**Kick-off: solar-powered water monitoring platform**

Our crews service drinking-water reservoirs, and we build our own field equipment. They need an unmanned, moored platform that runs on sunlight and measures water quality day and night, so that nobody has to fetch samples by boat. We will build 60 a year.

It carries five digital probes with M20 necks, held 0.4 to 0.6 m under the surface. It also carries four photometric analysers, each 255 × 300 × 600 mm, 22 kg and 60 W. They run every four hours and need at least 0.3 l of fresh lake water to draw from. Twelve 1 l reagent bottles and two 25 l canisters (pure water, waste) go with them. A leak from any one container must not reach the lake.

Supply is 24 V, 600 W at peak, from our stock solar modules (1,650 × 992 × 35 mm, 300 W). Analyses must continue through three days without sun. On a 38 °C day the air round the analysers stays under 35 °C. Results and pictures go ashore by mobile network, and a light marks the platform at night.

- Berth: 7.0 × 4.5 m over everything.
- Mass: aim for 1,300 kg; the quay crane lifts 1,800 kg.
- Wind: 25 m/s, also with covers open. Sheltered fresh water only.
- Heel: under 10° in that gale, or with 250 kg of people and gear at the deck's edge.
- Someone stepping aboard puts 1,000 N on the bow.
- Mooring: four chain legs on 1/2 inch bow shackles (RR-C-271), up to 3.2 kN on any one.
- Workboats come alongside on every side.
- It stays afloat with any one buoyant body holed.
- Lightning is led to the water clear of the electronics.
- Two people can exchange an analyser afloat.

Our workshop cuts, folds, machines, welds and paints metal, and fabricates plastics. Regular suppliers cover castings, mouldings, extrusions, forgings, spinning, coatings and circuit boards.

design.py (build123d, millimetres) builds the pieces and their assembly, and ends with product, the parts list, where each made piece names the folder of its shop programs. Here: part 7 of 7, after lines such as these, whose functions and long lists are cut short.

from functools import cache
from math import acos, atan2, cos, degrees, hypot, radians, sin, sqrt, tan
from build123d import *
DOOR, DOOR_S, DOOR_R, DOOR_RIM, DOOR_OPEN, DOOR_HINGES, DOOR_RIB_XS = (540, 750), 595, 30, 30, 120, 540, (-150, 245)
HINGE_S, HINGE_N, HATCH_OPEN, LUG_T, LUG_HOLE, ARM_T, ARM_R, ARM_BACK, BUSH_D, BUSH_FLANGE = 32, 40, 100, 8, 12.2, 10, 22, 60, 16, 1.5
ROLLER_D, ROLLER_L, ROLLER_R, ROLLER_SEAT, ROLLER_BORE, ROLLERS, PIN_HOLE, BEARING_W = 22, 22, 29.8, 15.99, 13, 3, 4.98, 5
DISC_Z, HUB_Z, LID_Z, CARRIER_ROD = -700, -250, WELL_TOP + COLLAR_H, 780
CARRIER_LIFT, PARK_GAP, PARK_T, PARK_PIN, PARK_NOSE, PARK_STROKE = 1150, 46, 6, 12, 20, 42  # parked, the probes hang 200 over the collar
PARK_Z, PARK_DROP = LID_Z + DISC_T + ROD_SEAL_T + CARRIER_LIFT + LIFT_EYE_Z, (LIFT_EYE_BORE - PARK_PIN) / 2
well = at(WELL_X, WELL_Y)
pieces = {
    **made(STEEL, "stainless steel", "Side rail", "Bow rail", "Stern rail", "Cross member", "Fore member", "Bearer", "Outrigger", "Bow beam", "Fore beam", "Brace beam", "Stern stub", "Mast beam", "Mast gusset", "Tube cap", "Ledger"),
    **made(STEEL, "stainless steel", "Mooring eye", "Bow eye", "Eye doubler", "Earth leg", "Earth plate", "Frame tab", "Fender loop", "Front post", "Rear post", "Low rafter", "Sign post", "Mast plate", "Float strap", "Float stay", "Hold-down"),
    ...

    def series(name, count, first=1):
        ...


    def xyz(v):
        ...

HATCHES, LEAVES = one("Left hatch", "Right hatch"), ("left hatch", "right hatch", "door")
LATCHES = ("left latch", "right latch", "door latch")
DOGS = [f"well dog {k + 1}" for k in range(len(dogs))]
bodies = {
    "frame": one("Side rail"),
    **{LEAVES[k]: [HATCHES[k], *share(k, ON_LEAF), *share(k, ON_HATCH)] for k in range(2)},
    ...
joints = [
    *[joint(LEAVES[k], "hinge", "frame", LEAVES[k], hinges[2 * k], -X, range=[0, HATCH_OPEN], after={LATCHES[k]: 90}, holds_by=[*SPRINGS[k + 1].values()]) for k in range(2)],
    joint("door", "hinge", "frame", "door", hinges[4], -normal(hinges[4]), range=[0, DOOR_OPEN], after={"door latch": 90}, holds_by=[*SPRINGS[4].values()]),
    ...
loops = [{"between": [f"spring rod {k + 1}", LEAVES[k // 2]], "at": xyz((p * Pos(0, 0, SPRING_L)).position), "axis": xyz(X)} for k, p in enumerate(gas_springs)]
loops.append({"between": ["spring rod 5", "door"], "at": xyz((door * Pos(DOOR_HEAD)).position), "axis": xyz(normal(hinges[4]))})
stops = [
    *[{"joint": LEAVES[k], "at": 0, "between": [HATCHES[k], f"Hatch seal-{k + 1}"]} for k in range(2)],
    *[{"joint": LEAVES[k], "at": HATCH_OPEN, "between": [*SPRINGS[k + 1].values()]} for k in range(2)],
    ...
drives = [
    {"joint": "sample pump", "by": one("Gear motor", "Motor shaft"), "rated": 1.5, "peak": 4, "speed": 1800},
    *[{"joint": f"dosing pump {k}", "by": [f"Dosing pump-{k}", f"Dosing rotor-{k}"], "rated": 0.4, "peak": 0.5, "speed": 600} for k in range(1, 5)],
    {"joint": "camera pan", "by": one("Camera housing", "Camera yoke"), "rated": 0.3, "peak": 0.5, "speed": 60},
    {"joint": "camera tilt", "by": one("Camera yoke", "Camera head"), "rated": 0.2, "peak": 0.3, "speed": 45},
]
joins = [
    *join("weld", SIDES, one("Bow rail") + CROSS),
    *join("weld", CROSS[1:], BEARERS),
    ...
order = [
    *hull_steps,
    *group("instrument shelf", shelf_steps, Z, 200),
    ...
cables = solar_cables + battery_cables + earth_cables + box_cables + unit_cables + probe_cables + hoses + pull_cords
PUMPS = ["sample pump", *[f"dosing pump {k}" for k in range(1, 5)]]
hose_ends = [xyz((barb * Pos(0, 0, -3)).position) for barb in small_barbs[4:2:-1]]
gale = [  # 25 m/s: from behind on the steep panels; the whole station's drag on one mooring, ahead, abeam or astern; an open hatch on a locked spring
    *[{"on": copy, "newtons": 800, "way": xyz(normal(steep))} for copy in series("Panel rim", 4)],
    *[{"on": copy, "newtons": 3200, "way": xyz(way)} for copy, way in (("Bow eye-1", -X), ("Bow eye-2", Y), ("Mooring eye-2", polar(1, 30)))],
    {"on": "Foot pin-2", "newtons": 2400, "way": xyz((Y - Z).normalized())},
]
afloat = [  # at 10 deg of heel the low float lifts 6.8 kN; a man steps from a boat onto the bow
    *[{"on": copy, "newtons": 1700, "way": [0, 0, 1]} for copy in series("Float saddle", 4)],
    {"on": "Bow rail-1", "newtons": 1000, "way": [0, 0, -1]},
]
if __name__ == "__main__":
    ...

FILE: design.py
    product = {
        "name": "Solar pontoon station for water quality monitoring",
        "yearly": 60,
        "pieces": pieces,
        "bodies": bodies,
        "joins": joins,
        "joints": joints,
        "stops": stops,
        "loops": loops,
        "drives": drives,
        "tools": [{"on": "Probe disc-1", "at": xyz((well * Pos(0, 0, DISC_Z)).position), "payload_kg": 3}],
        "cables": cables,
        "order": order,
        "show": [
            {"move": {**dict.fromkeys(PUMPS, 720), **{f"roller {k + 1}": -2600 for k in range(ROLLERS)}, "camera pan": -120, "camera tilt": 45}, "seconds": 1.2, "steady": True},
            {"move": {**dict.fromkeys(LATCHES, 90), "parking bolt": PARK_STROKE}, "seconds": 0.3},
            {"move": {"door": DOOR_OPEN, "left hatch": HATCH_OPEN, "right hatch": HATCH_OPEN, "camera pan": 120, "camera tilt": 0}, "seconds": 1.2},
            {"move": dict.fromkeys(DOGS, 90), "seconds": 0.2},
            {"move": {"probe lift": CARRIER_LIFT}, "seconds": 0.8},
            {"move": {"parking bolt": 0}, "seconds": 0.2},
            {"move": {"probe lift": CARRIER_LIFT - PARK_DROP}, "seconds": 0.2},
            {"move": {"probe lift": CARRIER_LIFT}, "seconds": 0.2},
            {"move": {"parking bolt": PARK_STROKE}, "seconds": 0.2},
            {"move": {"probe lift": 0}, "seconds": 0.8},
            {"move": dict.fromkeys(DOGS, 0), "seconds": 0.2},
            {"move": {**dict.fromkeys(LEAVES, 0), "camera pan": 0}, "seconds": 1.2},
            {"move": {**dict.fromkeys(LATCHES, 0), "parking bolt": 0}, "seconds": 0.3},
        ],
        "carries": [{"on": series("Walkway", 2), "newtons": 2500}],
        "balances": True,  # it floats, 370 under the frame's top, and rights itself from 10 deg with 9 kN m; it is lifted by four slings round the cross members, under a spreader
        "spec": {"grams": 1300000, "volts": 24, "watts": 600, "loads": gale + afloat, "flows": [{"of": "water", "bar": 1, "in": hose_ends[0], "out": hose_ends[1], "bore": 6}]},
    }
